**Kick-off: Karl Fischer oven sample changer**

Quality laboratories measure water in plastics, powders and oils that can't go straight into a titration cell. Today a technician heats each sample by hand. We want a bench-top instrument that works unattended through a batch of sealed vials. It heats them one at a time, carries the released water over in dry gas, and delivers it to a stirred titration cell on the same instrument. We plan 250 a year.

What it must do:

- Take 36 crimped 6 mL vials: 21.8 mm across, 38.3 mm high with seal, 20 mm neck, up to 20 g filled.
- Heat samples to 250 °C, and be ready from a 20 °C start within 20 minutes.
- Open the seal itself. Stiff septa take up to 30 N.
- Go from one vial to its neighbour within 15 s, heating time excluded.
- Pass 10 to 150 mL/min of gas, either dried room air or the laboratory's inert gas from a 3 mm tube.
- Hold and stir the standard glass cell: 72 mm across, 88 mm high body, gas inlet through a 14 mm ground joint. Its electrodes plug into the laboratory's coulometer.

Handling:

- The batch is loaded away from the instrument and carried to it in one piece, without losing a vial. The instrument must tell at least 16 such batch carriers apart.
- If a vial breaks in the heater, its 6 mL must be caught, and the user must be able to clean up.

Limits:

- Bench space 460 mm wide and 700 mm deep, under a shelf at 800 mm, with all hoses and leads fitted.
- 25 kg ready to run.
- 100 to 240 V mains, 200 W.
- IEC 61010-1. Indoor laboratory, with occasional splashes of methanol reagent.

Processes and suppliers are open.

**Design reasoning**

**Getting a vial into the heat**

The vial decides the layout. Its body is 21.8 mm across and its crimp cap only 20.6 mm, so it can't hang by the cap in a hole that its body must pass. It needs a floor, and the floor must open over the oven.

I compare two ways to store 36 vials. A 6 by 6 grid at 30 mm pitch is only 180 mm square, but then either the needle needs two more axes, with a heated tube in tow, or a gripper does. A turntable needs one. I put the vials at 9° on a 187 mm radius, which leaves 6.7 mm between 22.6 mm holes and a 45° gap. The rings are 416 mm across, inside the 460 mm.

A separate elevator could lower the vial into the oven, but the needle has to come down anyway. So the needle lift pierces the vial and pushes it down onto a sprung ejector. At the full 110 mm stroke the vial is 34 mm down, with its lowest 19 mm inside the heated block. The ejector spring gives 0.30 N/mm × 12 mm = 3.6 N at the top and 14 N at working depth. A stiff septum therefore sends the vial down before it is pierced. Even with the ejector on its stop at 41 mm, the outer needle ends 7 mm below the top of the cap, so the gas path still opens. On the way up a fixed rod strips the vial off.

**A floor that stays behind, yet travels with the rack**

The vials stand on a 4 mm ring that doesn't turn, and two upper rings slide them round. A pad on the oven cover fills the floor's gap, level with it. The floor hangs on six rollers under the rack, so it comes off with the vials.

Once the rack is off, the floor must not turn under the end vials. A sprung 8 mm pin drops into a 12 mm notch and leaves ±2 mm of play at 151.5 mm radius, which is 2.7 mm at the rim. The pad's 3 mm lead-in and 0.5 mm play catch that when the rack goes back. A tab over the rack base lets the rack off only at home, where no vial is over the oven. The price is that after a power cut the table must first be turned home.

Six Hall switches read magnets in the rack base. Three magnets in six places give 20 codes.

**Turning and lining up**

The oven's bore is 22.3 mm wide, which leaves the vial 0.25 mm on each side. A chamfer guides it in, and it can shift 0.4 mm in its hole, so table and oven may be 0.65 mm out of line. A stepper with a 10:1 gearhead and an 18 to 72 tooth belt gives 8,000 steps a turn, or 0.15 mm at the vials. The gearhead's backlash and the pins' play come on top, and their sum has to be worked out against the 0.65 mm. Vial friction takes about 0.72 kg × 9.8 × 0.3 × 0.187 m = 0.4 N m, against 2 N m rated. Two 6004 bearings, 63 mm apart, carry the spindle.

The drum round them is sand-cast A356. Turned from solid, it would start as 18 kg of aluminium, and 250 a year doesn't pay for a die-casting tool. The casting needs draft inside, and only its seats, holes and outside are machined.

Pilots and dowels set the distance from spindle to oven to tower. A 4 mm aluminium channel under the steel deck ties all three together. I estimate that 20 N at the tower's top still moves the needle 0.3 mm, which is to be tested.

**Pushing 30 N from 105 mm away**

The needle stands 105 mm in front of the lead screw. The carriage's bronze bushes are 44 mm apart, centre to centre, so at a friction of 0.15 they add 2 × 0.15 × 105/44 = 0.72 of the load. Piercing then takes 30 × 1.72 = 52 N, against 60 N rated. That is close, but the motor stalls only at 146 N.

I size the structure for that stall. The moment is 146 N × 0.105 m = 15.3 N m, or 7.7 N m for each 10 mm rod, which is at most 78 MPa. A belt lift would be faster, but would drop the head when the power fails. The Tr10x2 screw holds by itself at any friction above about 0.07, so it needs no brake. Two 3 mm steel cheeks reach out to the head through narrow slots in the tower. Nothing seals those slots, so dust and splashes can get in. EPDM lips must close them round the cheeks, with no more drag than half the 8 N that piercing leaves, since the bushes' friction is a guess. A slot leaves only 3 mm before its cheek and 1 mm behind it for a lip to fold into, so the slots' width, the lips' shape and their drag have to be worked out and tried together.

**Heat where it belongs**

The 60 mm aluminium block and its steel sleeve take (0.39 kg × 900 + 0.09 kg × 500) J/K × 230 K = 91 kJ. Two 70 W cartridges, held together to 120 W, deliver that in 13 minutes before losses. One would need 22 and miss the target. A cut-out at 300 °C backs up the Pt100.

The block stands on thin steel posts inside microporous insulation. The PTFE cover has pillars of its own and doesn't touch the block. With the cover off, the stripper rod slid up and the inner needle out, sleeve and ejector lift out. A cup below holds 11 mL, and comes out sideways on a drawer once two screws are undone.

The needle block is PTFE, and it hangs on steel spigots that take the screw force. The adapter below it is PPS-GF40, which takes up hardly any water. O-rings seal the screwed ports.

**Gas, power and leads**

Air passes the filter, pump, selector valve, control valve, flow sensor and two drying bottles on its way to the needle. The 0.5 mm bore, 172 mm long, takes about 50 mbar at 150 mL/min. The tube to the cell is heated, so the water doesn't condense in it.

An enclosed 250 W supply feeds everything at 24 V. It sits with two boards on a tray that comes out downward. Service loops let the tray down 150 mm with every inside lead plugged in. Nothing on the rack is wired. The mains switch is the only stop. The guard must keep fingers out of the needle's path down to the vials, and a switch on it must stop lift and table when it is raised. A lower edge alone won't do. The edge stands 44 mm above the vials, but the windows in the guard's sides, which the heated tube needs as the head goes down, are 31 mm wide too. To be worked out are a way for the tube that no finger fits, an edge that lets the vials turn and the rack come off, and how the guard is raised, held and switched. Where the vial sensor sees no vial, a hand still fits under the guard, so there the control doesn't lower the needle at all. Even at the top of its stroke the needle's tip stands 3.5 mm below the guard's edge, so the new edge must also reach below the tip.

**Making 250 a year**

Sheet covers, rings and cheeks are laser-cut, and bent where needed. Spindle, the oven's round parts and small fittings are turned, and the tower's plates and the head are milled. The tower cap and the stirrer's two shells are moulded in ABS with 1° of draft, and their cross holes are drilled afterwards so that the tools need no slides. The cell holder and its lever are printed in PA12 powder. Motors, bearings, screw, guide rods, valves, needles and glass are bought.

The drum is assembled first and set on the bottom plate. Oven, tower and stirrer go on the deck, which slides in from the rear. The channel's ears are screwed to the drum before the screws through its web are tightened, so the pins do the locating. Tray, platter, head, guard and rack follow. Both needles can be changed on the finished machine.

**Check against the brief**

- Capacity: met, 36 vials.
- Samples at 250 °C: to be tested, as only the vial's lowest 19 mm stands in the block.
- Warm-up in 20 minutes: 13 before losses, at the 120 W set below, to be tested.
- Piercing at 30 N: to be tested with the lips on, as their drag may bring the 52 N to 56 N of 60 N.
- Vial change in 15 s: two strokes of 4.4 s and 0.5 s of turning make 9.3 s before ramps. To be tested, since piercing may have to be slower.
- Gas flow: to be tested with full drying bottles. Choice of gas: met, as the inert gas has a push-in port for its 3 mm tube at the tower's rear, and the selector valve switches between it and room air.
- Cell: met for holding, as a 72.4 mm saddle and a clip 67.5 mm up take the 72 by 88 mm body. The inlet stopper fits the 14 mm joint, and the electrodes' leads end in plugs for the coulometer. Two magnets under the cell turn the stirring bar, which is to be tested at full speed.
- Carrying the batch: met by the lock, which leaves the floor 2.7 mm of play, while the end vials stand 18 mm from its gap. Telling carriers apart: met, 20 codes against 16.
- Broken vial: catching is met, 11 mL against 6 mL. The ejector's stem has only 0.1 mm of air round it, so splinters and thick samples stay in the sleeve above the cup. Cleaning is met too: sleeve and ejector lift out, and the cup has its drawer. Shut in between drum and tower, it could otherwise be emptied only through the shelf's 12 mm hole. The drawer's window, on the stirrer's side of the oven, is 40 mm wide and 28 mm high, and the cup passes it 32 mm wide and 21.5 mm high.
- Space: met, 416 of 460 mm wide, about 590 of 700 mm deep and 700 of 800 mm high, with the hoses and leads drawn. The mains lead and the inert-gas tube aren't in the model, but have at least 120 mm behind their ports.
- Mass: my budget is 20.3 kg, and the sum of the pieces comes nearer 22.3 kg. Both are under 25 kg, to be weighed.
- Mains voltage and power: to be measured at 100 V. With both cartridges at full power, heat-up would draw 190 W at 24 V, which is about 210 W at the mains with a 90 % efficient supply. So the control holds them together to 120 W, which makes 170 W at 24 V and 189 W at the mains, but the 90 % is a guess. With the mains 10 % low that is 2.1 A, more than 2 A fuses are rated for, so the inlet has 3.15 A fuses.
- IEC 61010-1: missed until the needle is guarded, then to be tested. The ejector cap's top may reach 80 to 85 °C, and the mouth below it is hot. So the oven cover bears a hot-surface sign, engraved 0.5 mm deep behind the mouth where no vial slides.
- Methanol splashes: missed until the tower's slots are closed, and to be tested on the ABS and the acrylic guard.

One more weak spot is the stripper rod. As set, it lets a vial rise 7.7 mm, which lifts its foot clear of the middle ring, and the vial could catch on the way back. The rod's height is adjustable. It must come down by at least 4.2 mm, so that the foot stays in the ring with its 1 mm rounding, and I'll set the rest by test.

To the buyer: the model that follows still lacks the lips and the new guard with its switch. I can't release it until both are in.

design.py (build123d, millimetres) builds the pieces and their assembly, and ends with product, the parts list, where each made piece names the folder of its shop programs. Its other words: bodies: what moves as one, the first standing still; joins: how the copies of a body hold; joints: a tree, each at 0 in the pose drawn; after: joints that move first; holds_by: the pair that keeps a setting, or hand, or load; stops: copies that meet at the end of a range; couples: gears, screws, belts and cables; springs: their two ends; cables: drawn only; order: each copy with the way it comes from, and how far; show: about six seconds of the product at work; bends: pressed aside as the other moves; yearly: how many are made in a year; spec: the ratings, loads, sizes and flows of such a product; drives: what moves each axis; tools: tool points with their payload; unit: two parts of one bought reducer or screw. Part 1 of 5:

FILE: design.py
"""Karl Fischer oven sample changer: a 36-place turntable, a needle lift over a vial oven, and a stirred titration cell."""

from functools import cache
from math import acos, atan2, cos, degrees, hypot, radians, sin, sqrt, tan

from build123d import *


def polar(radius, angle, z=0):
    return (radius * cos(radians(angle)), radius * sin(radians(angle)), z)


def ring_of(radius, count, first=0, z=0):
    return [polar(radius, first + k * 360 / count, z) for k in range(count)]


def at_height(places, z):
    return [(p[0], p[1], z) for p in places]


def mirrored(*places):
    """Each place on the near side and on the far side."""
    return [(p[0], side * p[1], *p[2:]) for side in (-1, 1) for p in places]


UP, DOWN, FRONT, REAR, NEAR, FAR = (0, 0, 1), (0, 0, -1), (-1, 0, 0), (1, 0, 0), (0, -1, 0), (0, 1, 0)
ON = (Align.CENTER, Align.CENTER, Align.MIN)
UNDER = (Align.CENTER, Align.CENTER, Align.MAX)
PITCH = {3: 0.5, 4: 0.7, 5: 0.8, 6: 1.0, 8: 1.25}
CLEAR = {3: 3.4, 4: 4.5, 5: 5.5}
CLINCH_HOLE = {3: 4.2, 4: 5.4}
LEAD_IN, DOWEL_PRESS, PILOT_PLAY, DRAFT, ROOT_R = 0.5, 0.03, 0.05, 1, 0.8
LEAN = tan(radians(DRAFT))
PIN_D = 4  # Dowels and pilot pins
PIN_HOLE, PILOT_SEAT = PIN_D + PILOT_PLAY, 4.6
FITTED_D, FITTED_L, FITTED_THREAD, FITTED_HOLE = 5, 6, 8, 5.02  # Shoulder of the fitted M4 screws
HOSE_D, HOSE_SOCKET, PORT_D = 3, 5, 6.5  # Push-in ports for 3 x 2 tube
SEAL_T, SEAL_GAP, PORT_ROOM, GAS_BORE = 1.2, 0.95, 3.5, 2  # An O-ring's section, free and squeezed, and a port's depth beyond its fitting's thread

# Base
FOOT_D, FOOT_H = 21, 5
PLATE_T, PANEL_T = 2, 1.5
FLOOR_Z = FOOT_H + PLATE_T
DECK_Z, BASE_HALF, BASE_REAR, DECK_REAR = 78, 140, 325, 363
OVERHANG_Z, LIP_Z = 22, 61
FLOOR_HALF, DECK_FLANGE = 135.5, 22
FRONT_FEET, REAR_FEET = mirrored((-42, 108)), mirrored((295, 125))
DECK_SCREWS, TRAY_SCREWS, TRAY_X = mirrored((70, 125), (128, 125)), mirrored((155, 125)), 140
DECK_PINS = mirrored((99, 125))
HATCH_X, HATCH_OPENING, HATCH_SIZE, HATCH_T, HATCH_SCREWS = -10, (200, 144), (208, 168), 1, mirrored((-34, 78), (14, 78))
SUPPLY_AT, SUPPLY_SIZE = (224, 84), (103, 62, 40)
SUPPLY_SCREWS = [(SUPPLY_AT[0] + x, SUPPLY_AT[1] + y) for x, y in mirrored((-40, 22), (40, 22))]
SUPPLY_FAN_AT, FAN_TAB_HALF = (143, SUPPLY_AT[1], 40), 29
INLET_Y, INLET_Z, INLET_CUTOUT, INLET_PITCH = 84, 44, (47.5, 28), 60  # IEC 60320 C14 module
EARTH_AT, TRAY_BOND, DECK_BOND = (288, 108), (288, 66), (280, 64)
REAR_VENTS, FLOOR_VENTS = [(y, 58) for y in range(-100, 21, 10)], [(121, y) for y in range(76, 113, 9)]
FRAME_T, FRAME_X, FRAME_HALF, FRAME_EDGE, FRAME_HAUNCH = 4, (130, 322), 52, 48, (128, 160)
FRAME_SEAT, FRAME_EAR, FRAME_EAR_Z, FRAME_TIE_Z, FRAME_PLAY = 127, 10, (20, 66), (29, 57), 0.5

# Boards
BOARD_T, BOARD_Z = 1.6, 13
CONTROLLER_AT, CONTROLLER_SIZE = (236, -67), (170, 100)
CONTROLLER_HOLES = mirrored((-80, 45), (72, 45)) + [(62, 0)]
HEATER_BOARD_AT, HEATER_BOARD_SIZE = (236, 18), (170, 60)
HEATER_BOARD_HOLES = mirrored((-80, 25), (72, 25)) + [(0, 25)]
DIN_SOCKETS, USB_SOCKET, SOCKET_FACE, DIN_AXIS = (-34, -18, -2, 14), 31, 86.5, 6.5
DIN_LEGS = [(-4.7, 0), *mirrored((-5.5, 6.75))]  # Shield legs of a right-angle mini-DIN socket, from its face
CONTROLLER_PLUGS = {"lift encoder": (44, 5), "lift motor": (44, 16), "lift home": (44, 27), "vial sensor": (44, 38),
                    "turntable motor": (-66, 38), "turntable home": (-66, 27), "link": (0, 44)}
CONTROLLER_CODE_PLUG, CONTROLLER_POWER_PLUG = (-66, 14), (-40, 40)
HEATER_BOARD_PLUGS = {"selector": (50, -23), "pump": (50, -12), "tube heater": (50, -1), "flow sensor": (50, 10),
                      "control valve": (50, 21), "link": (0, -24), "Pt100": (-18, -24), "fan": (-40, 22), "supply fan": (-58, 25)}
HEATER_BOARD_POWER = {"supply": (-64, 14), "cut-out": (-60, -16), "heater A": (-44, -16), "heater B": (-30, -16)}
JST = {"PH": dict(pitch=2, ends=3.9, deep=4.5, high=8, amps=2), "XH": dict(pitch=2.5, ends=4.9, deep=5.8, high=9.8, amps=3), "VH": dict(pitch=3.96, ends=3.9, deep=8.5, high=16, amps=10)}
# Series, ways and leads. Only leads of one pin-out share a plug, and the open VH headers are wired at their outer posts, so that a wrong plug closes no circuit
PLUGS = {"Load plug": ("XH", 2, ["selector", "pump", "control valve", "fan"]),
         "Input plug": ("XH", 3, ["lift home", "vial sensor", "turntable home", "flow sensor"]),
         "Signal plug": ("XH", 4, ["lift motor", "turntable motor"]),
         "Tube plug": ("XH", 5, ["tube heater"]),
         "Code plug": ("XH", 8, ["code"]),
         "Fan plug": ("PH", 2, ["supply fan"]),
         "Link plug": ("PH", 3, ["link"]),
         "Probe plug": ("PH", 4, ["Pt100"]),
         "Encoder plug": ("PH", 5, ["lift encoder"]),
         "Power plug": ("VH", 2, ["supply"]),
         "Cartridge plug": ("VH", 3, ["heater A", "heater B"]),
         "Cut-out plug": ("VH", 4, ["cut-out"])}
PLUG_OF = {lead: name for name, (_, _, leads) in PLUGS.items() for lead in leads}
CODE_X, CODE_PITCH = -90, 11
CODE_PLACES = [(0, (k - 2.5) * CODE_PITCH) for k in range(6)]
CODE_BOARD_SPAN, CODE_BOARD_W, CODE_BOARD_HOLES, CODE_PLUG, CODE_SPACER = (-54, 42), 28, [(9, 26), (-9, -26)], (2, -46), 8

# Drum and turntable drive
DRUM_R, DRUM_H = 128, 129
DRUM_MOUTH_R, DRUM_DRAFT, DRUM_CEILING, DRUM_DECK, DRUM_LIP = 124, 1.5, 117, 123, 132
DRUM_SCREW_R, DRUM_BOSS_D, DRUM_BOSS_ANGLE = 119, 11, 30
DRUM_BOSSES = ring_of(DRUM_SCREW_R, 6, DRUM_BOSS_ANGLE)
DRUM_PINS = DRUM_BOSSES[1::3]
DRUM_SCREWS = [p for p in DRUM_BOSSES if p not in DRUM_PINS]
DRUM_NOTCH, DRUM_RELIEF = (44, 32), (0.5, 36)
BAND_T, BAND_Z, BAND_LINES = 1, (6, 86), (28.5, 52.5, 76.5)
HUB_D, HUB_FACE, HUB_SCREWS = 64, 44, ring_of(26.5, 4, 45)
SPINDLE_D, BEARING_D, BEARING_W, BEARING_SPAN = 20, 42, 12, 63  # 6004
HUB_Z = FLOOR_Z + HUB_FACE
MOTOR_PLATE_T, BELT_CENTRES, GEARHEAD_SCREWS = 3, 89.7, ring_of(17.5, 4, 45)  # HTD 425-5M belt
PULLEY_TEETH, PULLEY_R, PINION_R, PULLEY_Z, PULLEY_W, BELT_W = 72, 56.7, 13.75, 30, 11, 9  # HTD 5M
TOOTH_GAP, TOOTH_DEPTH, PULLEY_PILOT, PULLEY_WINDOWS = 3.2, 2.2, 40, ring_of(37, 6, 30)
KEY_W, KEY_L, KEY_Z, KEY_SEAT, KEYWAY = 6, 14, 39, 6.5, 12.8  # DIN 6885 A
DISC_R, DISC_T, DISC_SLOTS, DISC_SCREWS, DISC_DOWEL = 68, 1, 40, ring_of(27, 3), polar(27, 180)
FORK_X, FORK_PITCH = 78, 19
SPINDLE_END, SPINDLE_THREAD, SPINDLE_FLANGE = 11, 16, (54, 6)  # M16x1
PLATTER_R, PLATTER_Z, PLATTER_H, PLATTER_T = 131, 137, 9, 6
PLATTER_TOP = PLATTER_Z + PLATTER_H
PLATTER_SCREWS, PLATTER_DOWEL = ring_of(20, 4, 45), polar(20, 0)
CODE_TRACK, CODE_TRACK_DEPTH = (73, 120), 3
GUIDE_PINS = mirrored(polar(62, 60))
GUIDE_PIN_D, GUIDE_PIN_L, DIAMOND_LAND, DIAMOND_FLANK = 8, 18, 1.2, 30  # The near pin is round, the far one a diamond pin
GUIDE_PIN, GUIDE_PIN_Z = f"ISO2338 {GUIDE_PIN_D}x{GUIDE_PIN_L}", PLATTER_TOP - PLATTER_T

# Rack
RACK_BASE_R, RACK_BASE_T = 122.5, 6
RACK_BASE_TOP = PLATTER_TOP + RACK_BASE_T
POST_D, POST_R = 20, 92
POST_SEAT, POST_SPIGOT, POST_KEYING = 1.5, 8, 2  # The first post stands a little further in, so that the rings fit one way only
POSTS = [polar(POST_R - POST_KEYING, 0), *ring_of(POST_R, 3)[1:]]
BUSH_D, BUSH_H, BUSH_SPIGOT, BUSH_BORE = 16, 11, 12, 8.1
MAGNET_HOLDER, MAGNET_POCKET, MAGNET_SEAT, RACK_CODE = (16, 76, 2.5), 2, 1.5, (0, 2, 5)
MAGNET_SCREWS = mirrored((0, 34))
MAGNET_D, MAGNET_L = 4, 5  # All north down: a switch sees 20 mT under its own magnet, and under 1 mT from the others
RACK_R, RACK_OPENING, RACK_GAP, RACK_GAP_X, RACK_GAP_R = 208, 71, 84, 160, 6
LOWER_RING_Z, LOWER_RING_T, RING_PLAY, MIDDLE_RING_T, TOP_RING_T, RING_RISE = 232, 4, 1.5, 3, 2, 18
VIAL_Z = LOWER_RING_Z + LOWER_RING_T
MIDDLE_RING_Z = VIAL_Z + RING_PLAY
RACK_TOP = MIDDLE_RING_Z + MIDDLE_RING_T + RING_RISE
VIAL_R, VIAL_COUNT, VIAL_STEP, FIRST_VIAL = 187, 36, 9, -22.5
VIALS = [polar(VIAL_R, FIRST_VIAL - k * VIAL_STEP) for k in range(VIAL_COUNT)]
VIAL_D, VIAL_H, VIAL_HOLE = 21.8, 38.3, 22.6  # 6 mL vial with a 20 mm crimp neck
RIM_STANDOFFS = mirrored(*(polar(200, a) for a in (27, 72, 117, 162)))
SPACER_D, INNER_STANDOFFS = 15, ring_of(84, 3, 90)
LOCK_AT, *OUTER_STANDOFFS = ring_of(151.5, 4)  # The lock and three of the outer spacers
ROLLER_R, ROLLER_D, ROLLER_FLANGE, ROLLER_STANDOFF = 114, 12, 24, 12
ROLLERS, ROLLER_Z = ring_of(ROLLER_R, 6, 30), MIDDLE_RING_Z + MIDDLE_RING_T - ROLLER_STANDOFF
RAMP_H, RAMP_ANGLE = 0.8, 30
PAD_LEAD_H, PAD_LEAD_ANGLE = 3, 45  # The pad's lead-in is wider than the play that the lock leaves the lower ring
LOCK_D, LOCK_HEAD, LOCK_SPIGOT, LOCK_PLAY, LOCK_LIFT, LOCK_NOTCH_X, LOCK_NOTCH_W = 8, (10, 2), 11, 0.2, 2.5, 141, 12
LOCK_SPRING = dict(wire=0.5, outer=9, active_coils=4, free_length=16, fitted_length=8)
LOCK_SEAT = RACK_TOP - TOP_RING_T - LOCK_SPRING["fitted_length"]

# Oven: sizes from its bore, heights from the deck
OVEN = Pos(VIAL_R, 0, DECK_Z)
OVEN_FRONT, OVEN_SEAM, OVEN_REAR, OVEN_HALF, OVEN_H, OVEN_COVER_T = -54, -2, 61, 54, 149, 5
OVEN_SIDE_SCREWS = [(x, z) for x in (OVEN_SEAM - 21, OVEN_SEAM + 21) for z in (34, 136)]
OVEN_SLOT_X, OVEN_SLOT_Z, OVEN_SLOT = -45.5, 122, (32, 4)
FAN_SIZE, FAN_T, FAN_Z, FAN_PITCH, FAN_GUARD_T = 50, 15, 32, 40, 2.5
FAN_SCREWS = [(OVEN_FRONT, y * FAN_PITCH / 2, FAN_Z + z * FAN_PITCH / 2) for y in (-1, 1) for z in (-1, 1)]
TAB_Y, TAB_W, TAB_R, TAB_REACH, TAB_PLAY, TAB_SCREWS = 14, 22, 3, 16, 1.2, [(-6, 12), (6, 12)]
TAB_Z = RACK_BASE_TOP + TAB_PLAY - DECK_Z
OVEN_LEGS, OVEN_LEG_D, OVEN_LEG_H, LEG_PILOT = mirrored(*((OVEN_SEAM + s * 33, 33) for s in (-1, 1))), 10, 60, 6
OVEN_CABLE_X, OVEN_CABLE_HOLE, CUP_D, CUP_H, CUP_FOOT = 38, 32, 32, 20, 8
DRAWER_WINDOW, DRAWER_FACE, DRAWER_HALF, DRAWER_END = (20, 28), (28, 40), 19, 18  # Window and face: half width about the seam, and height
SIGN_X, SIGN_DEPTH = 33, 0.5
COVER_PILLARS, OVEN_MOUTH, PAD_REAR, PAD_PLAY = mirrored((-42, 41), (42, 41)), 24, 27, 0.5
MOUTH_Z = OVEN_H + OVEN_COVER_T + LOWER_RING_T
SHELF_TOP = OVEN_LEG_H + 2 * PANEL_T
BLOCK_D, BLOCK_H, BLOCK_POSTS = 60, 62, ring_of(22, 3, 90)
INSULATION, INSULATION_DISC_T = (80, 64, 80), 5
BLOCK_TOP = OVEN_H - INSULATION_DISC_T - 1
BLOCK_Z = BLOCK_TOP - BLOCK_H
SLEEVE_D, OVEN_BORE, SLEEVE_FLOOR, SLEEVE_FLANGE, SLEEVE_SPIGOT = 25, 22.3, 6, (28, 4), 12
SLEEVE_Z, WELL_Z, SLEEVE_TOP = OVEN_LEG_H - 1, BLOCK_Z - 4, BLOCK_TOP + SLEEVE_FLANGE[1]
HEATERS, PT100_ANGLE, CUTOUT_AT, GRUB_Z = ring_of(21, 2), 135, polar(22, 270), 12
PT100_AT = polar(22, PT100_ANGLE)
GROMMETS, GROMMET_HOLE = [*HEATERS, CUTOUT_AT, PT100_AT], 10
EJECTOR_STEM, EJECTOR_NECK, EJECTOR_FLANGE, EJECTOR_TRAVEL, EJECTOR_BORE = 6, 12, 2, 41, 4
EJECTOR_CAP_D, EJECTOR_CAP_H, EJECTOR_CAP_T, EJECTOR_STALK, EJECTOR_THREAD = 21, 18, 3, 9, 8
EJECTOR_HEAD = EJECTOR_CAP_H + EJECTOR_FLANGE
EJECTOR_SPRING = dict(wire=1.1, outer=17, active_coils=10.5, free_length=73, fitted_length=MOUTH_Z - EJECTOR_HEAD - WELL_Z)

# Tower: sizes from its lead screw, heights from the deck
TOWER_X = 292
TOWER = Pos(TOWER_X, 0, DECK_Z)
TOWER_FRONT, TOWER_SLOT, TOWER_REAR, FRONT_HALF, SHELL_HALF, TOWER_H = -41, (-19.5, -12.5), 61.5, 41, 45, 447
END_PLATE_T, MID_PLATE_Z, TOP_PLATE_Z = 12, 195, 417
RODS, ROD_D, ROD_SEAT, BUFFER_H = mirrored((0, 26)), 10, 4, 20
TOWER_SCREWS, FRAME_SCREWS, TOWER_DOWELS = mirrored((45, 30)), mirrored((-28, 30), (14, 33)), [(-28, 0), (45, 0)]
LOOM_X, LOOM_WINDOW, GAS_SLOT_X, GAS_SLOT_W = 24, (10, 48), 51, 16
SHELL_SCREW_Y, CAP_SCREW_Y, CAP_SCREW_Z = 22, 32.5, 441
MOUNT_DOWEL_Y, LIFT_MOTOR_L, ENCODER_L = 10, 26, 12
SCREW_BEARING, RETAINER_SCREWS = (6, 19, 6), mirrored((0, 14.5))  # 626
NEMA17_HOLES, MOTOR_SPACER = mirrored((-15.5, 15.5), (15.5, 15.5)), 34  # NEMA 17
LIFT_STROKE, SCREW_LEAD = 110, 2
CARRIAGE_X, CARRIAGE_HALF, CARRIAGE_Z, CARRIAGE_H = (-13.5, 15), 37, 337, 60
NUT_D, NUT_SCREWS, LIFT_BUSH = 16, ring_of(11, 4, 45), (14, 16)
CHEEK_SCREW_Y, CHEEK_SCREW_Z, FLAG_Y, FLAG_SCREW_Z = 13.5, (345, 385), -20, (380, 391)
CHEEK_T, CHEEK_FRONT, CHEEK_Z = 3, -55.5, 327
MID_PLATE_X, EYES_Z, EYE_SCREW_Y = (-26, 20), (183.5, 192, 200.5), 8
FILTER_AT, SOCKET_AT, PANEL_SCREWS = (30, 394), (32, 345), [(51.5, 234), (51.5, 335)]
DRYER_PORTS, GAS_INLET_Z = [(30, 372), (30, 395)], 110
GAS_PANEL_Z, GAS_PORT_X = (172, 347), 44
GAS_UNITS = {"Air pump": (-18, 287, 62), "Selector valve": (-18, 207, 40), "Control valve": (18, 207, 40), "Flow sensor": (18, 287, 44)}  # y, z, height
GAS_STUDS = [(y + s * 7, z + s * (h / 2 + 5)) for y, z, h in GAS_UNITS.values() for s in (-1, 1)]
BOTTLES, BOTTLE_Z, BOTTLE_HOLDER_H, HOLDER_SCREWS = [(-9, 86), (51, 86)], 47, 60, [(2, 75), (32, 75)]
CAP_X, CAP_HALF, CAP_NOSE_HALF, CAP_STEP, CAP_WALL = (-44.2, 64.7), 48.2, 44.2, -17, 2.3
CAP_PAD_W, CAP_PAD_PLAY = 8, 0.15
CAP_ROOF, CAP_SKIRT, CAP_SLANT = ((CAP_X[0], 451.5), (4, 474.3), (CAP_X[1], 476)), (433, 419), (12.5, 22.5)
UNION_X, UNION_Z, UNION_PAD = 19, 478.5, 5.5
GUARD_T, GUARD_HALF, GUARD_NOSE, GUARD_REAR, GUARD_Z = 3, 52, -33, 122.5, (240, 429)
GUARD_RADII, GUARD_ANGLE, GUARD_WINDOW, GUARD_WINDOW_Z, GUARD_LEAD_IN = (34, 67.5), 40, (18, 49), 377, 10
GUARD_SCREWS, GUARD_SLOT = [(2, 258), (2, 373)], 40
GUARD_EYE, GUARD_SHANK, GUARD_FLANGE = 7.2, (6.5, GUARD_T + 0.3), (10, 1)

# Head: sizes from the needle, heights from the deck
HEAD_X = TOWER_X - VIAL_R
HEAD_TOP, UPPER_TOP, HEAD_T, HEAD_HEEL = 400, 429.5, 14, 25
HEAD_NOSE, HEAD_NOSE_R, HEAD_STEP, HEAD_REAR, HEAD_HALF = -25, 35, 26, 62.5, 42
HEEL_X, HEAD_SCREW_X, HEAD_SCREW_DROP, MOUNT_HALF = HEAD_X + CHEEK_FRONT, 55.5, (4.5, 20), 38
NEEDLE_BLOCK_X, NEEDLE_BLOCK_HALF, NEEDLE_BLOCK_H, BLOCK_DROP = (-16, 12), 16, 36, 12
NEEDLE_BLOCK_Z = HEAD_TOP - HEAD_T - BLOCK_DROP - NEEDLE_BLOCK_H
BLOCK_HANGERS, OUTLET_ANGLE, OUTLET_FACE, OUTLET_Z, OUTLET_L = [(-10, -8), (5, 9)], -50, 13, 15, 40
HANGER_D, HANGER_SPIGOT, HANGER_GRIP, HANGER_PILOT, FITTING_D = 7, 5, 20, 3, 8  # The hangers' spigots and pilots
ADAPTER_THREAD, OUTLET_THREAD, NIPPLE_THREAD, NEEDLE_THREAD, STOPPER_THREAD = 7.5, 5.5, 8, 8, 12
THREAD_RELIEF, ADAPTER_BORE, RISER_BORE, RISER_H, FITTING_FLATS, FITTING_GRIP = (6.4, 2), 3.5, 3.2, OUTLET_Z + 3, 7, 10
ADAPTER_D, ADAPTER_L, LUER_COLLAR, LUER_HUB, OUTER_NEEDLE, INNER_NEEDLE = 11, 46, 10, 20, 14, 35.5
STRIPPER_AT, STRIPPER_D, STRIPPER_Z = polar(10, 120)[:2], 5, (204, 460)
COLLAR_D, COLLAR_H, COLLAR_FLANGE, COLLAR_SCREWS, THUMB_ANGLE, THUMB_Z = 13, 20, (26, 2), ring_of(9.6, 2), 127, 16

# Stirrer and cell: sizes from the stirring axis, heights from the deck
STIRRER_AT = (270, -99.5)
STIRRER = Pos(*STIRRER_AT, DECK_Z)
STIRRER_X, STIRRER_HALF, STIRRER_H, STIRRER_WALL, STIRRER_LINES = (-30, 78), 45, 71.5, 2.5, (24, 48)
BULGE_X, BULGE_R, POT_R, POT_H, STIRRER_FLOOR_T = 71.5, 22.5, 40.5, 72, 3
POT_HANGERS, HOUSING_HANGERS, STIRRER_SPACER, BAND_STEP = ring_of(30, 2, 45), mirrored((52, 34)), 40, 0.25
STIRRER_SCREWS, STIRRER_PLATE_Z, STIRRER_CORD = [(-8, -18), (44, 15)], STIRRER_FLOOR_T + STIRRER_SPACER, (-26, 8)
POT_STANDOFF, HOUSING_STANDOFF = 15, 55
POT_BOSS_Z, HOUSING_BOSS_Z = STIRRER_PLATE_Z + PLATE_T + POT_STANDOFF, STIRRER_FLOOR_T + HOUSING_STANDOFF
STIRRER_MOTOR_SCREWS, CARRIER_Z, CARRIER_MAGNETS = ring_of(9.5, 2, 45), 53, ring_of(13, 2, 90)
LAMP_X, LAMP_Z, LAMP_L, SUPPORT_X, SUPPORT_D, SUPPORT_Z, KNOB_Z = -40, 34, 4, 79.5, 10, (STIRRER_FLOOR_T, 305), 33
SUPPORT_FLATS, SUPPORT_FLAT_L = 8, 17
SOCKET_H, SOCKET_SCREWS, CORD_CLIP_X, CORD_CLIP_SCREW = 38, mirrored((-11, 5)), 69, 8
RING_Z, RING_D, RING_H = 75, 20, 17
HOLDER_Z = RING_Z + RING_H
HOLDER_H, HOLDER_ARM, HOLDER_HALF, LEVER_PIVOT, LEVER_W, LEVER_SPRING_X = 51, 17, 12, (-10, 44), 8, -28
CLIP_WIRE, CLIP_Y, CLIP_Z, CLIP_BEND, CLIP_END = 2, 9, 47.5, 3, 50
LEVER_SPRING = dict(wire=0.6, outer=5.5, active_coils=6, free_length=13, fitted_length=10)
CELL_R, CELL_H, CELL_FILL = 36, 88, 46
GENERATOR_AT, STOPPER_AT, INDICATOR_AT = (16, 1, 116), (-17, -11, 104), (-15, 18, 104)  # mouths of the 29 and 14 ground joints
SIDE_NECK, SIDE_NECK_TILT, GENERATOR_ARM, GENERATOR_ARM_Z = (-25, 2, 83.5), 40, -33, 17


class Profile(BaseSketchObject):
    """A polygon. A corner (x, y, r) is rounded by r, or chamfered by -r if r is negative."""

    def __init__(self, *corners, mode=Mode.ADD):
        points, edges, ends = [Vector(c[0], c[1]) for c in corners], [], []
        for k, (p, corner) in enumerate(zip(points, corners)):
            r = corner[2] if len(corner) > 2 else 0
            u, v = (points[k - 1] - p).normalized(), (points[(k + 1) % len(points)] - p).normalized()
            half = radians(u.get_angle(v)) / 2
            reach = r / tan(half) if r > 0 else -r
            ends.append((p + u * reach, p + v * reach, p + (u + v).normalized() * (r / sin(half) - r) if r > 0 else None))
        for (a, b, middle), following in zip(ends, ends[1:] + ends[:1]):
            if (a - b).length > 1e-6:
                edges.append(Edge.make_line(a, b) if middle is None else Edge.make_three_point_arc(a, middle, b))
            if (following[0] - b).length > 1e-6:
                edges.append(Edge.make_line(b, following[0]))
        face = Face(Wire(edges))
        super().__init__(face if face.normal_at().Z > 0 else -face, mode=mode)


class Bent(Profile):
    """The section of a bent sheet along its outside corners, turning left. The inside radius is one thickness, or a corner's third number."""

    def __init__(self, t, *path):
        points = [Vector(p[0], p[1]) for p in path]
        lefts = [Vector(0, 0, 1).cross(b - a).normalized() for a, b in zip(points, points[1:])]
        outside, inside = [], []
        for k, p in enumerate(points):
            m, n = lefts[max(k - 1, 0)], lefts[min(k, len(lefts) - 1)]
            q = p + (m + n) * (t / (1 + m.dot(n)))
            r = (path[k][2] if len(path[k]) > 2 else t) if 0 < k < len(lefts) else 0
            outside.append((p.X, p.Y, r and r + t))
            inside.append((q.X, q.Y, r))
        super().__init__(*outside, *inside[::-1])


def facing(point, way):
    """The place at a point whose z axis looks that way."""
    return Location(Plane(origin=tuple(point), z_dir=tuple(way)))


def drill(places, way, d, depth, point=False, mode=Mode.SUBTRACT):
    """Holes from places on a face that looks that way."""
    with Locations(*(facing(p, way) for p in places)):
        Cylinder(d / 2, depth, align=UNDER, mode=mode)
        if point:
            with Locations(Location((0, 0, -depth), (180, 0, 0))):
                Cone(d / 2, 0, d / 2 * tan(radians(20)), align=ON, mode=mode)


def boss(places, way, d, height):
    """Round bosses that stand that way on places."""
    with Locations(*(facing(p, way) for p in places)):
        Cylinder(d / 2, height, align=ON)


def drafted(places, r, bottom, top, sense=1, mode=Mode.ADD):
    """Upright cones of radius r at their lower ends, which narrow upward by the draft, or widen if sense is -1."""
    with Locations(*at_height(places, bottom)):
        Cone(r, r - sense * LEAN * (top - bottom), top - bottom, align=ON, mode=mode)


def cored_boss(places, r, bottom, roof, bore):
    """Cored bosses that hang from a moulding's roof, rounded at the root."""
    root = r + LEAN * (roof - bottom)
    with BuildPart(mode=Mode.PRIVATE) as one:
        with BuildSketch(Plane.XZ):
            Profile((bore, bottom), (r, bottom), (root, roof, ROOT_R), (root + 1.2, roof), (root + 1.2, roof + 0.5), (0, roof + 0.5), (0, roof),
                    (bore - LEAN * (roof - bottom), roof, ROOT_R))
        revolve(axis=Axis.Z)
    add([Pos(p[0], p[1]) * one.part for p in places])


def countersink(places, way, d, hole):
    with Locations(*(facing(p, way) for p in places)):
        Cone(hole / 2, d / 2, (d - hole) / 2, align=UNDER, mode=Mode.SUBTRACT)


def seat(places, way, d, depth):
    """Fitting bores with a lead-in."""
    drill(places, way, d, depth)
    countersink(places, way, d + 2 * LEAD_IN, d)


def sunk(places, way, m, depth):
    """Clearance holes for ISO 10642 screws."""
    drill(places, way, CLEAR[m], depth)
    countersink(places, way, 2.24 * m + 0.1, CLEAR[m])


def tapped(places, way, m, depth):
    """Blind threads, drilled three pitches deeper."""
    drill(places, way, m - PITCH[m], depth + 3 * PITCH[m], point=True)
    drill(places, way, m, depth)


def fitted_seat(places, way):
    """Threads for the fitted screws, behind a reamed seat for the shoulder."""
    tapped(places, way, 4, FITTED_L + FITTED_THREAD - CHEEK_T + 1.5)
    drill(places, way, FITTED_HOLE, FITTED_L - CHEEK_T + 1)


def pin_holes(places, way, d, depth):
    """Blind reamed holes with a lead-in."""
    drill(places, way, d, depth, point=True)
    countersink(places, way, d + 2 * LEAD_IN, d)


def sealed_port(place, way, m, thread):
    """A fitting's thread, and under it a flat floor for the O-ring that the fitting's nose presses."""
    drill([place], way, m - PITCH[m], thread + PORT_ROOM)
    drill([place], way, m, thread + 1.5)


def fitting_nose(m, thread, gap=SEAL_GAP):
    """The radius of a fitting's plain nose, and how far it reaches when the shoulder bears."""
    return (m - PITCH[m]) / 2 - 0.1, thread + PORT_ROOM - gap


def hose_sockets(places, way):
    """The mouths of push-in ports."""
    drill(places, way, HOSE_D + 0.1, HOSE_SOCKET)


def flutes(r, count, z, length, groove):
    """Grip grooves round a cylinder."""
    with Locations((0, 0, z)), PolarLocations(r + groove / 3, count):
        Cylinder(groove, length, align=ON, mode=Mode.SUBTRACT)


def block(x, y, z, mode=Mode.ADD):
    """A box between two limits on each axis."""
    with Locations((min(x), min(y), min(z))):
        Box(abs(x[1] - x[0]), abs(y[1] - y[0]), abs(z[1] - z[0]), align=(Align.MIN,) * 3, mode=mode)


def on_side(places, y):
    return [(x, y, z) for x, z in places]


def shifted(places, by):
    return [(p[0] + by[0], p[1] + by[1]) for p in places]


@cache
def make_tube(outside, bore, length, edge=0.3):
    """A spacer or bush with broken edges."""
    with BuildPart() as tube:
        with BuildSketch(Plane.XZ):
            Profile((bore / 2, 0), (outside / 2, 0, -edge), (outside / 2, length, -edge), (bore / 2, length))
        revolve(axis=Axis.Z)
    return tube.part


# ---------------------------------------------------------------- Base

BOARD_STANDOFFS = shifted(CONTROLLER_HOLES, CONTROLLER_AT) + shifted(HEATER_BOARD_HOLES, HEATER_BOARD_AT)
INLET_SCREWS = [(BASE_REAR, INLET_Y + s * INLET_PITCH / 2, INLET_Z) for s in (-1, 1)]
SOCKET_Z = BOARD_Z + BOARD_T
DECK_WINDOW = (LOOM_WINDOW[0] + 6, LOOM_WINDOW[1] + 6)
SUPPLY_FAN_SCREWS = [(SUPPLY_FAN_AT[0], SUPPLY_FAN_AT[1] + y, SUPPLY_FAN_AT[2] + z - FAN_Z) for _, y, z in FAN_SCREWS]


def make_bottom_plate():
    """Joins drum and deck, each on two pilot pins. The belt drive is reached through its opening; the slots feed the supply's fan."""
    with BuildPart() as plate:
        with BuildSketch():
            Profile((3, -FLOOR_HALF), (TRAY_X - 0.3, -FLOOR_HALF, 2), (TRAY_X - 0.3, FLOOR_HALF, 2), (3, FLOOR_HALF))
            Circle(DRUM_R - 0.5)
            with Locations((HATCH_X, 0)):
                SlotOverall(*HATCH_OPENING, mode=Mode.SUBTRACT)
            with Locations(*FLOOR_VENTS):
                SlotOverall(26, 5, mode=Mode.SUBTRACT)
        extrude(amount=PLATE_T)
        drill(at_height(FRONT_FEET, 0), DOWN, CLINCH_HOLE[4], PLATE_T)
        drill(at_height(HATCH_SCREWS, 0), DOWN, CLINCH_HOLE[3], PLATE_T)
        drill(at_height(DRUM_SCREWS + DECK_SCREWS, 0), DOWN, CLEAR[4], PLATE_T)
        drill(at_height(DRUM_PINS + DECK_PINS, 0), DOWN, PILOT_SEAT, PLATE_T)
    return plate.part


def make_hatch():
    with BuildPart() as hatch:
        with BuildSketch():
            with Locations((HATCH_X, 0)):
                SlotOverall(*HATCH_SIZE)
            with Locations(*HATCH_SCREWS):
                Circle(CLEAR[3] / 2, mode=Mode.SUBTRACT)
        extrude(amount=HATCH_T)
    return hatch.part


def make_tray():
    """Carries supply and boards, with the connector wall and the fan's tab bent up from it. It comes out downward."""
    fan_x, fan_y, fan_z = Vector(SUPPLY_FAN_AT) - Vector(0, 0, FOOT_H)
    root = fan_x + 2 * PLATE_T + 1
    with BuildPart() as plate:
        with BuildSketch(Plane.XZ):
            Bent(PLATE_T, (TRAY_X + 0.3, 0), (BASE_REAR, 0), (BASE_REAR, DECK_Z - PLATE_T - FOOT_H - 0.3))
        extrude(amount=FLOOR_HALF, both=True)
        block((TRAY_X, root), (fan_y - FAN_TAB_HALF - PLATE_T, fan_y + FAN_TAB_HALF + PLATE_T), (0, PLATE_T), Mode.SUBTRACT)
        with BuildSketch(Plane.XZ.offset(-fan_y)):
            Bent(PLATE_T, (fan_x, fan_z + FAN_TAB_HALF), (fan_x, 0), (root, 0))
        extrude(amount=FAN_TAB_HALF, both=True)
        drill([(fan_x, fan_y, fan_z)], FRONT, FAN_SIZE - 4, PLATE_T)
        drill([(x, y, z - FOOT_H) for x, y, z in SUPPLY_FAN_SCREWS], FRONT, CLEAR[3], PLATE_T)
        drill(at_height(TRAY_SCREWS + REAR_FEET, 0), DOWN, CLEAR[4], PLATE_T)
        drill(at_height(SUPPLY_SCREWS, 0), DOWN, CLEAR[3], PLATE_T)
        drill(at_height(BOARD_STANDOFFS, 0), DOWN, CLINCH_HOLE[3], PLATE_T)
        drill(at_height([EARTH_AT, TRAY_BOND], 0), DOWN, 4, PLATE_T)
        with BuildSketch(Plane((BASE_REAR, 0, -FOOT_H), x_dir=FAR, z_dir=REAR)):
            with Locations((INLET_Y, INLET_Z)):
                RectangleRounded(*INLET_CUTOUT, 1)
            with Locations(*(p[1:] for p in INLET_SCREWS)):
                Circle(CLINCH_HOLE[3] / 2)
            with Locations(*((CONTROLLER_AT[1] + y, SOCKET_Z + DIN_AXIS) for y in DIN_SOCKETS)):
                Circle(6.5)
            with Locations((CONTROLLER_AT[1] + USB_SOCKET, SOCKET_Z + 8)):
                RectangleRounded(16, 17, 1)
            with Locations(*REAR_VENTS):
                SlotOverall(22, 4, rotation=90)
        extrude(amount=-PLATE_T, mode=Mode.SUBTRACT)
    return plate.part


def make_deck():
    """The base's cover: top, sides, feet flanges, rear lip and the two returns beside the drum."""
    high, bend, t = DECK_Z - FLOOR_Z, 2 * PLATE_T, PLATE_T
    flat_half, flange_y = BASE_HALF - bend, BASE_HALF - DECK_FLANGE
    with BuildPart() as deck:
        with BuildSketch(Plane.YZ.offset(bend)):
            Bent(t, (flange_y, 0), (BASE_HALF, 0), (BASE_HALF, high), (-BASE_HALF, high), (-BASE_HALF, 0), (-flange_y, 0))
        extrude(amount=DECK_REAR - bend)
        with BuildSketch(Plane.XZ):
            Profile((BASE_REAR, 0), (DECK_REAR, 0), (DECK_REAR, LIP_Z - FLOOR_Z), (BASE_REAR, OVERHANG_Z - FLOOR_Z))
            Profile((DECK_REAR - bend, high - bend), (DECK_REAR, high - bend), (DECK_REAR, high), (DECK_REAR - bend, high))
        extrude(amount=BASE_HALF, both=True, mode=Mode.SUBTRACT)
        block((BASE_REAR - 5, BASE_REAR), (-flat_half, flat_half), (0, t), Mode.SUBTRACT)
        with BuildSketch(Plane.XZ):
            Bent(t, (DECK_REAR, LIP_Z - FLOOR_Z), (DECK_REAR, high), (0, high))
        extrude(amount=flat_half, both=True)
        with BuildSketch(Plane.XY.offset(bend)) as returns:
            Bent(t, (0, -DRUM_R - 1.5), (0, -BASE_HALF), (2 * bend, -BASE_HALF))
            mirror(about=Plane.XZ)
        extrude(amount=high - 2 * bend)
        Cylinder(DRUM_R + 0.5, high, align=ON, mode=Mode.SUBTRACT)
        drill(at_height(DECK_SCREWS + TRAY_SCREWS + REAR_FEET, 0), DOWN, CLINCH_HOLE[4], t)
        drill(at_height(DECK_PINS, 0), DOWN, PIN_HOLE, t)
        with BuildSketch(Plane.XY.offset(high)):
            with Locations(*shifted(STIRRER_SCREWS, STIRRER_AT)):
                Circle(CLEAR[4] / 2)
            with Locations(*shifted(OVEN_LEGS, (VIAL_R, 0))):
                Circle((LEG_PILOT + PILOT_PLAY) / 2)
            with Locations((VIAL_R + OVEN_CABLE_X, 0)):
                Circle(OVEN_CABLE_HOLE / 2)
            with Locations(*shifted(TOWER_SCREWS + FRAME_SCREWS, (TOWER_X, 0))):
                Circle(CLEAR[5] / 2)
            with Locations(*shifted(TOWER_DOWELS, (TOWER_X, 0))):
                Circle(PIN_HOLE / 2)
            with Locations(DECK_BOND):
                Circle(2)
            with Locations((TOWER_X + LOOM_X, 0)):  # Wider than the foot's window, so that no lead touches the sheet's edge
                RectangleRounded(*DECK_WINDOW, 7.5)
        extrude(amount=-t, mode=Mode.SUBTRACT)
    return deck.part


FRAME_WAYS = mirrored(polar(1, DRUM_BOSS_ANGLE))


def frame_ties(way, radius, floor=0):
    """Where the screws of the ear that looks that way pass a radius."""
    return [(radius * way[0], radius * way[1], z - floor) for z in FRAME_TIE_Z]


def make_base_frame():
    """The channel under the deck that ties oven and tower to the drum, on whose flats its two ears bear. Heights are from the bench.
    Its wide holes leave the locating to the pins: the screws in them are tightened after those in the ears."""
    t, top, (front, rear), (low, high) = FRAME_T, DECK_Z - PLATE_T, FRAME_X, FRAME_EAR_Z
    (c, s, _), inner = polar(1, DRUM_BOSS_ANGLE), FRAME_HALF - t
    with BuildPart() as frame:
        with BuildSketch(Plane.YZ.offset(front)):
            Bent(t, (FRAME_HALF, low), (FRAME_HALF, top), (-FRAME_HALF, top), (-FRAME_HALF, low))
        extrude(amount=rear - front)
        with BuildSketch(Plane.XY.offset(low)):
            Bent(t, (FRAME_SEAT * c - FRAME_EAR * s, FRAME_SEAT * s + FRAME_EAR * c), ((FRAME_SEAT - inner * s) / c, inner), (front, inner))
            mirror(about=Plane.XZ)
        extrude(amount=high - low)
        with BuildSketch(Plane.XZ):
            Profile((FRAME_HAUNCH[0], low), (rear, low), (rear, FRAME_EDGE + 5), (rear - 15, FRAME_EDGE), (FRAME_HAUNCH[1], FRAME_EDGE, 20))
        extrude(amount=FRAME_HALF, both=True, mode=Mode.SUBTRACT)
        for way in FRAME_WAYS:
            drill(frame_ties(way, FRAME_SEAT + t), way, CLEAR[5] + FRAME_PLAY, t)
        with BuildSketch(Plane.XY.offset(top)):
            with Locations(*shifted(FRAME_SCREWS + TOWER_DOWELS[:1], (TOWER_X, 0))):
                Circle((CLEAR[5] + FRAME_PLAY) / 2)
            with Locations(*shifted(OVEN_LEGS, (VIAL_R, 0))):
                Circle((CLEAR[4] + FRAME_PLAY) / 2)
            with Locations((VIAL_R + OVEN_CABLE_X, 0)):
                Circle(OVEN_CABLE_HOLE / 2 + 3)
            with Locations((TOWER_X + LOOM_X - DECK_WINDOW[0] / 2, 0)):
                RectangleRounded(2 * DECK_WINDOW[0], DECK_WINDOW[1], 7.5, align=(Align.MIN, Align.CENTER))
        extrude(amount=-t, mode=Mode.SUBTRACT)
    return frame.part


def make_front_band():
    """The trim round the drum's front. Its three fine lines are engraved."""
    with BuildPart() as band:
        with BuildSketch(Plane.XZ):
            Profile((DRUM_R, 0), (DRUM_R + BAND_T, 0), (DRUM_R + BAND_T, BAND_Z[1] - BAND_Z[0]), (DRUM_R, BAND_Z[1] - BAND_Z[0]))
            with Locations(*((DRUM_R + BAND_T, z - BAND_Z[0]) for z in BAND_LINES)):
                Rectangle(0.5, 0.4, mode=Mode.SUBTRACT)
        revolve(axis=Axis.Z, revolution_arc=180)
    return band.part


def make_board(size, holes, power_plugs, usb=(), din=()):
    with BuildPart() as board:
        with BuildSketch():
            RectangleRounded(*size, 2)
            with Locations(*holes):
                Circle(1.6, mode=Mode.SUBTRACT)
            for lead, place in power_plugs.items():
                with Locations(place), GridLocations(JST["VH"]["pitch"], 0, PLUGS[PLUG_OF[lead]][1], 1):  # JST VH posts
                    Circle(0.85, mode=Mode.SUBTRACT)
            for place in usb:
                with Locations(place), GridLocations(5.68, 13.14, 2, 2):  # Legs of a stacked USB-A socket
                    Circle(1.15, mode=Mode.SUBTRACT)
            for place in din:
                with Locations(*shifted(DIN_LEGS, place)):
                    Circle(0.8, mode=Mode.SUBTRACT)
        extrude(amount=BOARD_T)
    return board.part


def make_controller_board():
    return make_board(CONTROLLER_SIZE, CONTROLLER_HOLES, {"supply": CONTROLLER_POWER_PLUG}, [(SOCKET_FACE - 13, USB_SOCKET)], [(SOCKET_FACE, y) for y in DIN_SOCKETS])


def make_heater_board():
    return make_board(HEATER_BOARD_SIZE, HEATER_BOARD_HOLES, HEATER_BOARD_POWER)


def make_code_board():
    """Carries six Hall switches under the rack's magnets."""
    with BuildPart() as board:
        with BuildSketch():
            with Locations((0, sum(CODE_BOARD_SPAN) / 2)):
                RectangleRounded(CODE_BOARD_W, CODE_BOARD_SPAN[1] - CODE_BOARD_SPAN[0], 2)
            with Locations(*CODE_BOARD_HOLES):
                Circle(1.6, mode=Mode.SUBTRACT)
        extrude(amount=BOARD_T)
    return board.part


# ---------------------------------------------------------------- Drum and turntable drive

BEARING_STOP = HUB_FACE + BEARING_SPAN + BEARING_W
CODE_WINDOW, CODE_WINDOW_D = (CODE_X + CODE_PLUG[0], CODE_PLUG[1]), 25
DRUM_FLAT_H = DECK_Z - PLATE_T - FLOOR_Z - 0.5  # The flats for the base frame end under the deck


def drum_body(stock):
    """The drum's outside, with that much stock for turning."""
    taper, lip = tan(radians(1)) * DRUM_LIP if stock else 0, DRUM_R - 10 - stock
    with BuildPart(mode=Mode.PRIVATE) as body:
        with BuildSketch(Plane.XZ):
            Profile((0, -stock), (DRUM_R + stock + taper, -stock), (DRUM_R + stock, DRUM_LIP + stock), (lip, DRUM_LIP + stock), (lip - 2, DRUM_DECK + stock, 2 + stock / 2), (0, DRUM_DECK + stock))
        revolve(axis=Axis.Z)
    return body.part


def drum_room(stock):
    """What the core leaves free: the ring round the hub, less the screws' bosses, and the notch for the cables."""
    lean, hub = tan(radians(DRUM_DRAFT)), HUB_FACE - stock
    with BuildPart(mode=Mode.PRIVATE) as room:
        with BuildSketch(Plane.XZ):
            Profile((0, -stock), (DRUM_MOUTH_R + lean * stock, -stock), (DRUM_MOUTH_R - lean * DRUM_CEILING, DRUM_CEILING, 4),
                    (HUB_D / 2 + lean * (DRUM_CEILING - HUB_FACE), DRUM_CEILING, 5), (HUB_D / 2 - lean * stock, hub), (0, hub))
        revolve(axis=Axis.Z)
        with BuildSketch(Plane.XY.offset(-stock)):
            with PolarLocations(DRUM_SCREW_R + 10, len(DRUM_BOSSES), DRUM_BOSS_ANGLE):
                SlotCenterToCenter(20, DRUM_BOSS_D - 2 * LEAN * stock)
        extrude(amount=DRUM_CEILING + stock + 1, taper=-DRAFT, mode=Mode.SUBTRACT)
        fillet([e for e in room.edges() if e.length > 100 and e.geom_type != GeomType.CIRCLE and hypot(e.center().X, e.center().Y) > DRUM_SCREW_R + 2 and abs(e.center().Y) > 1], 2.5)
        with BuildSketch(Plane.YZ.offset(DRUM_R - 14)):
            half, high = DRUM_NOTCH[0] / 2, DRUM_NOTCH[1]
            Profile((-half - stock / high * 2, -stock), (half + stock / high * 2, -stock), (half - 2, high, 5), (2 - half, high, 5))
        extrude(amount=24)
    return room.part

def make_drum():
    with BuildPart() as drum:
        add(drum_body(0))
        add(drum_room(0), mode=Mode.SUBTRACT)
        with BuildSketch(Plane.XZ):
            Profile((DRUM_R - DRUM_RELIEF[0], 0), (DRUM_R + 1, 0), (DRUM_R + 1, DRUM_RELIEF[1]), (DRUM_R - DRUM_RELIEF[0], DRUM_RELIEF[1]))
            Profile((DRUM_R - 4, DRUM_H), (DRUM_R + 1, DRUM_H), (DRUM_R + 1, DRUM_LIP), (DRUM_R - 4, DRUM_LIP))
            Profile((0, HUB_FACE), (BEARING_D / 2 + LEAD_IN, HUB_FACE), (BEARING_D / 2, HUB_FACE + LEAD_IN), (BEARING_D / 2, BEARING_STOP),
                    (BEARING_D / 2 - 2.5, BEARING_STOP), (BEARING_D / 2 - 2.5, DRUM_DECK), (0, DRUM_DECK))
        revolve(axis=Axis.Z, mode=Mode.SUBTRACT)
        with PolarLocations(FRAME_SEAT, 2, -DRUM_BOSS_ANGLE, 2 * DRUM_BOSS_ANGLE, endpoint=True):
            Box(5, 40, DRUM_FLAT_H, align=(Align.MIN, Align.CENTER, Align.MIN), mode=Mode.SUBTRACT)
        for way in FRAME_WAYS:
            drill(frame_ties(way, FRAME_SEAT, FLOOR_Z), way, 5, 16)
        tapped(DRUM_SCREWS, DOWN, 4, 12)
        pin_holes(DRUM_PINS, DOWN, PIN_HOLE, 9)
        tapped(at_height(HUB_SCREWS, HUB_FACE), DOWN, 4, 11)
        drill(at_height([CODE_WINDOW], DRUM_DECK), UP, CODE_WINDOW_D, DRUM_DECK - DRUM_CEILING)
        drill(at_height(shifted(CODE_BOARD_HOLES, (CODE_X, 0)), DRUM_DECK), UP, 3, DRUM_DECK - DRUM_CEILING)
    return drum.part


def make_outer_spacer():
    return make_tube(BEARING_D - 0.2, BEARING_D - 5, BEARING_SPAN - BEARING_W)


def make_inner_spacer():
    return make_tube(SPINDLE_D + 6, SPINDLE_D + 0.2, BEARING_SPAN - BEARING_W)


def make_spindle():
    """Its origin is the threaded end."""
    r, flange_r = SPINDLE_D / 2, SPINDLE_FLANGE[0] / 2
    journal, shoulder = PULLEY_Z - SPINDLE_END, FLOOR_Z + BEARING_STOP - SPINDLE_END
    flange = PLATTER_TOP - PLATTER_T - SPINDLE_END
    with BuildPart() as spindle:
        with BuildSketch(Plane.XZ):
            Profile((0, 0), (SPINDLE_THREAD / 2, 0, -0.8), (SPINDLE_THREAD / 2, journal - 2), (SPINDLE_THREAD / 2 - 0.8, journal - 2), (SPINDLE_THREAD / 2 - 0.8, journal),
                    (r, journal, -LEAD_IN), (r, shoulder), (r + 3, shoulder), (r + 3, flange - SPINDLE_FLANGE[1], 1), (flange_r, flange - SPINDLE_FLANGE[1], -LEAD_IN),
                    (flange_r, flange, -LEAD_IN), (r - 0.02, flange), (r - 0.02, flange + 5, -LEAD_IN), (0, flange + 5))
        revolve(axis=Axis.Z)
        with BuildSketch(Plane.YZ.offset(KEY_SEAT)):
            with Locations((0, KEY_Z - SPINDLE_END)):
                SlotOverall(KEY_L, KEY_W, rotation=90)
        extrude(amount=r, mode=Mode.SUBTRACT)
        drill(at_height(PLATTER_SCREWS, flange), UP, 5, SPINDLE_FLANGE[1])
        seat(at_height([PLATTER_DOWEL], flange), UP, PIN_D - DOWEL_PRESS, SPINDLE_FLANGE[1])
    return spindle.part


def make_pulley():
    """72 teeth HTD 5M, with a hub that bears on the lower bearing and a pilot for the code disc."""
    r, hub = SPINDLE_D / 2 + 0.02, HUB_Z - PULLEY_Z
    with BuildPart() as pulley:
        with BuildSketch(Plane.XZ):
            Profile((r, -DISC_T, -LEAD_IN), (PULLEY_PILOT / 2, -DISC_T), (PULLEY_PILOT / 2, 0), (PULLEY_R, 0), (PULLEY_R, PULLEY_W),
                    (17, PULLEY_W), (17, hub - 4), (13.5, hub - 4), (13.5, hub), (r, hub, -LEAD_IN))
        revolve(axis=Axis.Z)
        with BuildSketch():
            with PolarLocations(PULLEY_R - TOOTH_DEPTH + 4, PULLEY_TEETH):
                SlotOverall(8, TOOTH_GAP)
            with Locations(*PULLEY_WINDOWS):
                Circle(10)
        extrude(amount=PULLEY_W, mode=Mode.SUBTRACT)
        block((0, KEYWAY), (-KEY_W / 2, KEY_W / 2), (-DISC_T, hub), Mode.SUBTRACT)
        drill(DISC_SCREWS, DOWN, 3, PULLEY_W)
        seat([DISC_DOWEL], DOWN, 3 - DOWEL_PRESS, PULLEY_W)
    return pulley.part


def make_code_disc():
    """One slot for each rack place; the wide one is home."""
    with BuildPart() as disc:
        with BuildSketch():
            Circle(DISC_R)
            Circle(PULLEY_PILOT / 2 + 0.15, mode=Mode.SUBTRACT)
            with Locations(*DISC_SCREWS):
                Circle(CLEAR[3] / 2, mode=Mode.SUBTRACT)
            with Locations(DISC_DOWEL):
                Circle((3 + PILOT_PLAY) / 2, mode=Mode.SUBTRACT)
            with Locations(*(Rot(0, 0, (k + 0.5) * 360 / DISC_SLOTS) * Pos(DISC_R - 4, 0) for k in range(1, DISC_SLOTS - 1))):
                Rectangle(4, 1.5, mode=Mode.SUBTRACT)
            with Locations((DISC_R - 4, 0)):
                Rectangle(4, 11, mode=Mode.SUBTRACT)
        extrude(amount=DISC_T)
    return disc.part


FORK_Z = PULLEY_Z - DISC_T / 2


def make_motor_plate():
    """Keeps the lower bearing in, and carries the gearmotor in slots and the light barrier on a tab. Its origin is on the hub's face."""
    t = MOTOR_PLATE_T
    with BuildPart() as plate:
        with BuildSketch(Plane.XZ):
            Bent(t, (FORK_X + t, FORK_Z - HUB_Z - 6), (FORK_X + t, 0), (0, 0))
        extrude(amount=15, both=True)
        with BuildSketch():
            Profile((-BELT_CENTRES - 20, -20, 6), (-10, -35, 30), (32, -30, 14), (45, -15, 10), (55, -15), (55, 15), (45, 15, 10), (32, 30, 14), (-10, 35, 30), (-BELT_CENTRES - 20, 20, 6))
        extrude(amount=-t)
        with BuildSketch():
            Circle(BEARING_D / 2 - 2.5)
            with Locations(*HUB_SCREWS):
                Circle(CLEAR[4] / 2)
            with Locations((-BELT_CENTRES, 0)):
                SlotCenterToCenter(1.5, 25.2)
                with Locations(*GEARHEAD_SCREWS):
                    SlotCenterToCenter(1.5, CLEAR[3])
        extrude(amount=-t, mode=Mode.SUBTRACT)
        drill(mirrored((FORK_X + t, FORK_PITCH / 2, FORK_Z - HUB_Z)), REAR, CLEAR[3], t)
    return plate.part


PLATTER_WEB = PLATTER_H - PLATTER_T


def platter_body():
    with BuildPart(mode=Mode.PRIVATE) as body:
        with BuildSketch(Plane.XZ):
            Profile((SPINDLE_D / 2, PLATTER_WEB, -LEAD_IN), (DRUM_R - 2, PLATTER_WEB, 1), (DRUM_R - 2, 0), (PLATTER_R, 0, -LEAD_IN), (PLATTER_R, PLATTER_H, 1.5), (SPINDLE_D / 2, PLATTER_H))
        revolve(axis=Axis.Z)
    return body.part


def make_platter():
    """The track in its underside lets the code board come close to the rack's magnets."""
    with BuildPart() as platter:
        add(platter_body())
        with BuildSketch(Plane.XY.offset(PLATTER_WEB)):
            Circle(CODE_TRACK[1])
            Circle(CODE_TRACK[0], mode=Mode.SUBTRACT)
        extrude(amount=CODE_TRACK_DEPTH, mode=Mode.SUBTRACT)
        sunk(at_height(PLATTER_SCREWS, PLATTER_H), UP, 5, PLATTER_T)
        drill(at_height([PLATTER_DOWEL], PLATTER_H), UP, PIN_HOLE, PLATTER_T)
        seat(at_height(GUIDE_PINS, PLATTER_H), UP, GUIDE_PIN_D - DOWEL_PRESS, PLATTER_T)
    return platter.part


# ---------------------------------------------------------------- Rack

def make_rack_base():
    """Its rim runs under the index tab, which passes the notch only at home, where every vial stands on the lower ring."""
    with BuildPart() as base:
        with BuildSketch():
            Circle(RACK_BASE_R)
            with Locations((VIAL_R + OVEN_FRONT - TAB_REACH - TAB_PLAY, TAB_Y)):
                RectangleRounded(TAB_REACH, TAB_W + 2 * TAB_PLAY, TAB_R + TAB_PLAY, align=(Align.MIN, Align.CENTER), mode=Mode.SUBTRACT)
        extrude(amount=RACK_BASE_T)
        fillet(base.edges().group_by(Axis.Z)[-1], 2)
        sunk(POSTS + [(0, 0, 0)], DOWN, 5, RACK_BASE_T)
        drill(at_height(POSTS, RACK_BASE_T), UP, POST_D + PILOT_PLAY, POST_SEAT)
        seat(at_height(GUIDE_PINS, RACK_BASE_T), UP, BUSH_SPIGOT, RACK_BASE_T)
        with BuildSketch(Plane.XY.offset(RACK_BASE_T)):
            with Locations((CODE_X, 0)):
                RectangleRounded(MAGNET_HOLDER[0] + 0.2, MAGNET_HOLDER[1] + 0.2, 3.6)
        extrude(amount=-MAGNET_POCKET, mode=Mode.SUBTRACT)
        drill(at_height(shifted(CODE_PLACES, (CODE_X, 0)), 0), DOWN, MAGNET_D + 0.5, RACK_BASE_T - MAGNET_POCKET)
        drill(at_height(shifted(MAGNET_SCREWS, (CODE_X, 0)), 0), DOWN, 3, RACK_BASE_T - MAGNET_POCKET)
    return base.part


def make_magnet_holder():
    with BuildPart() as holder:
        with BuildSketch():
            RectangleRounded(*MAGNET_HOLDER[:2], 3.5)
        extrude(amount=MAGNET_HOLDER[2])
        drill(at_height(CODE_PLACES, 0), DOWN, MAGNET_D + 0.1, MAGNET_SEAT)
        sunk(at_height(MAGNET_SCREWS, MAGNET_HOLDER[2]), UP, 3, MAGNET_HOLDER[2])
    return holder.part


def make_guide_bush():
    """Takes one of the platter's pins; its origin is the shoulder."""
    r = BUSH_SPIGOT / 2 - 0.03
    with BuildPart() as bush:
        with BuildSketch(Plane.XZ):
            Profile((0, -RACK_BASE_T + 0.2), (r, -RACK_BASE_T + 0.2, -0.3), (r, 0), (BUSH_D / 2, 0), (BUSH_D / 2, BUSH_H, -LEAD_IN), (0, BUSH_H))
        revolve(axis=Axis.Z)
        drill([(0, 0, 0.2 - RACK_BASE_T)], DOWN, BUSH_BORE, 13, point=True)
        countersink([(0, 0, 0.2 - RACK_BASE_T)], DOWN, 9.6, BUSH_BORE)
    return bush.part


@cache
def make_pillar(d, length, m, depth):
    """A round post with a thread in each end."""
    with BuildPart() as pillar:
        Cylinder(d / 2, length, align=ON)
        chamfer(pillar.edges().filter_by(GeomType.CIRCLE), LEAD_IN)
        tapped([(0, 0, 0)], DOWN, m, depth)
        tapped([(0, 0, length)], UP, m, depth)
    return pillar.part


def make_rack_post():
    """Stands in a seat of the base; its spigot centres the rings."""
    r, spigot, shoulder = POST_D / 2, POST_SPIGOT / 2, MIDDLE_RING_Z - RACK_BASE_TOP + POST_SEAT
    top = shoulder + MIDDLE_RING_T - 0.3
    with BuildPart() as post:
        with BuildSketch(Plane.XZ):
            Profile((0, 0), (r, 0, -LEAD_IN), (r, shoulder, -LEAD_IN), (spigot, shoulder), (spigot, top, -LEAD_IN), (0, top))
        revolve(axis=Axis.Z)
        tapped([(0, 0, 0)], DOWN, 5, 14)
        tapped([(0, 0, top)], UP, 5, 14)
    return post.part


HANDLE_FOOT, HANDLE_WAIST, HANDLE_H = 39.5, 26, 52


def make_handle():
    with BuildPart() as handle:
        with BuildSketch(Plane.XZ):
            Profile((0, 0), (HANDLE_FOOT, 0), (HANDLE_FOOT, 7, 10), (13, HANDLE_WAIST, 10), (42, 44, 5), (24, HANDLE_H, 30), (0, HANDLE_H))  # top
        revolve(axis=Axis.Z)
        tapped([(0, 0, 0)], DOWN, 5, 14)
    return handle.part


def rack_gap():
    """The gap that lets the needle through."""
    with BuildSketch(mode=Mode.PRIVATE) as gap:
        with Locations((RACK_GAP_X, 0)):
            RectangleRounded(RACK_R, RACK_GAP, RACK_GAP_R, align=(Align.MIN, Align.CENTER))
    return gap.sketch
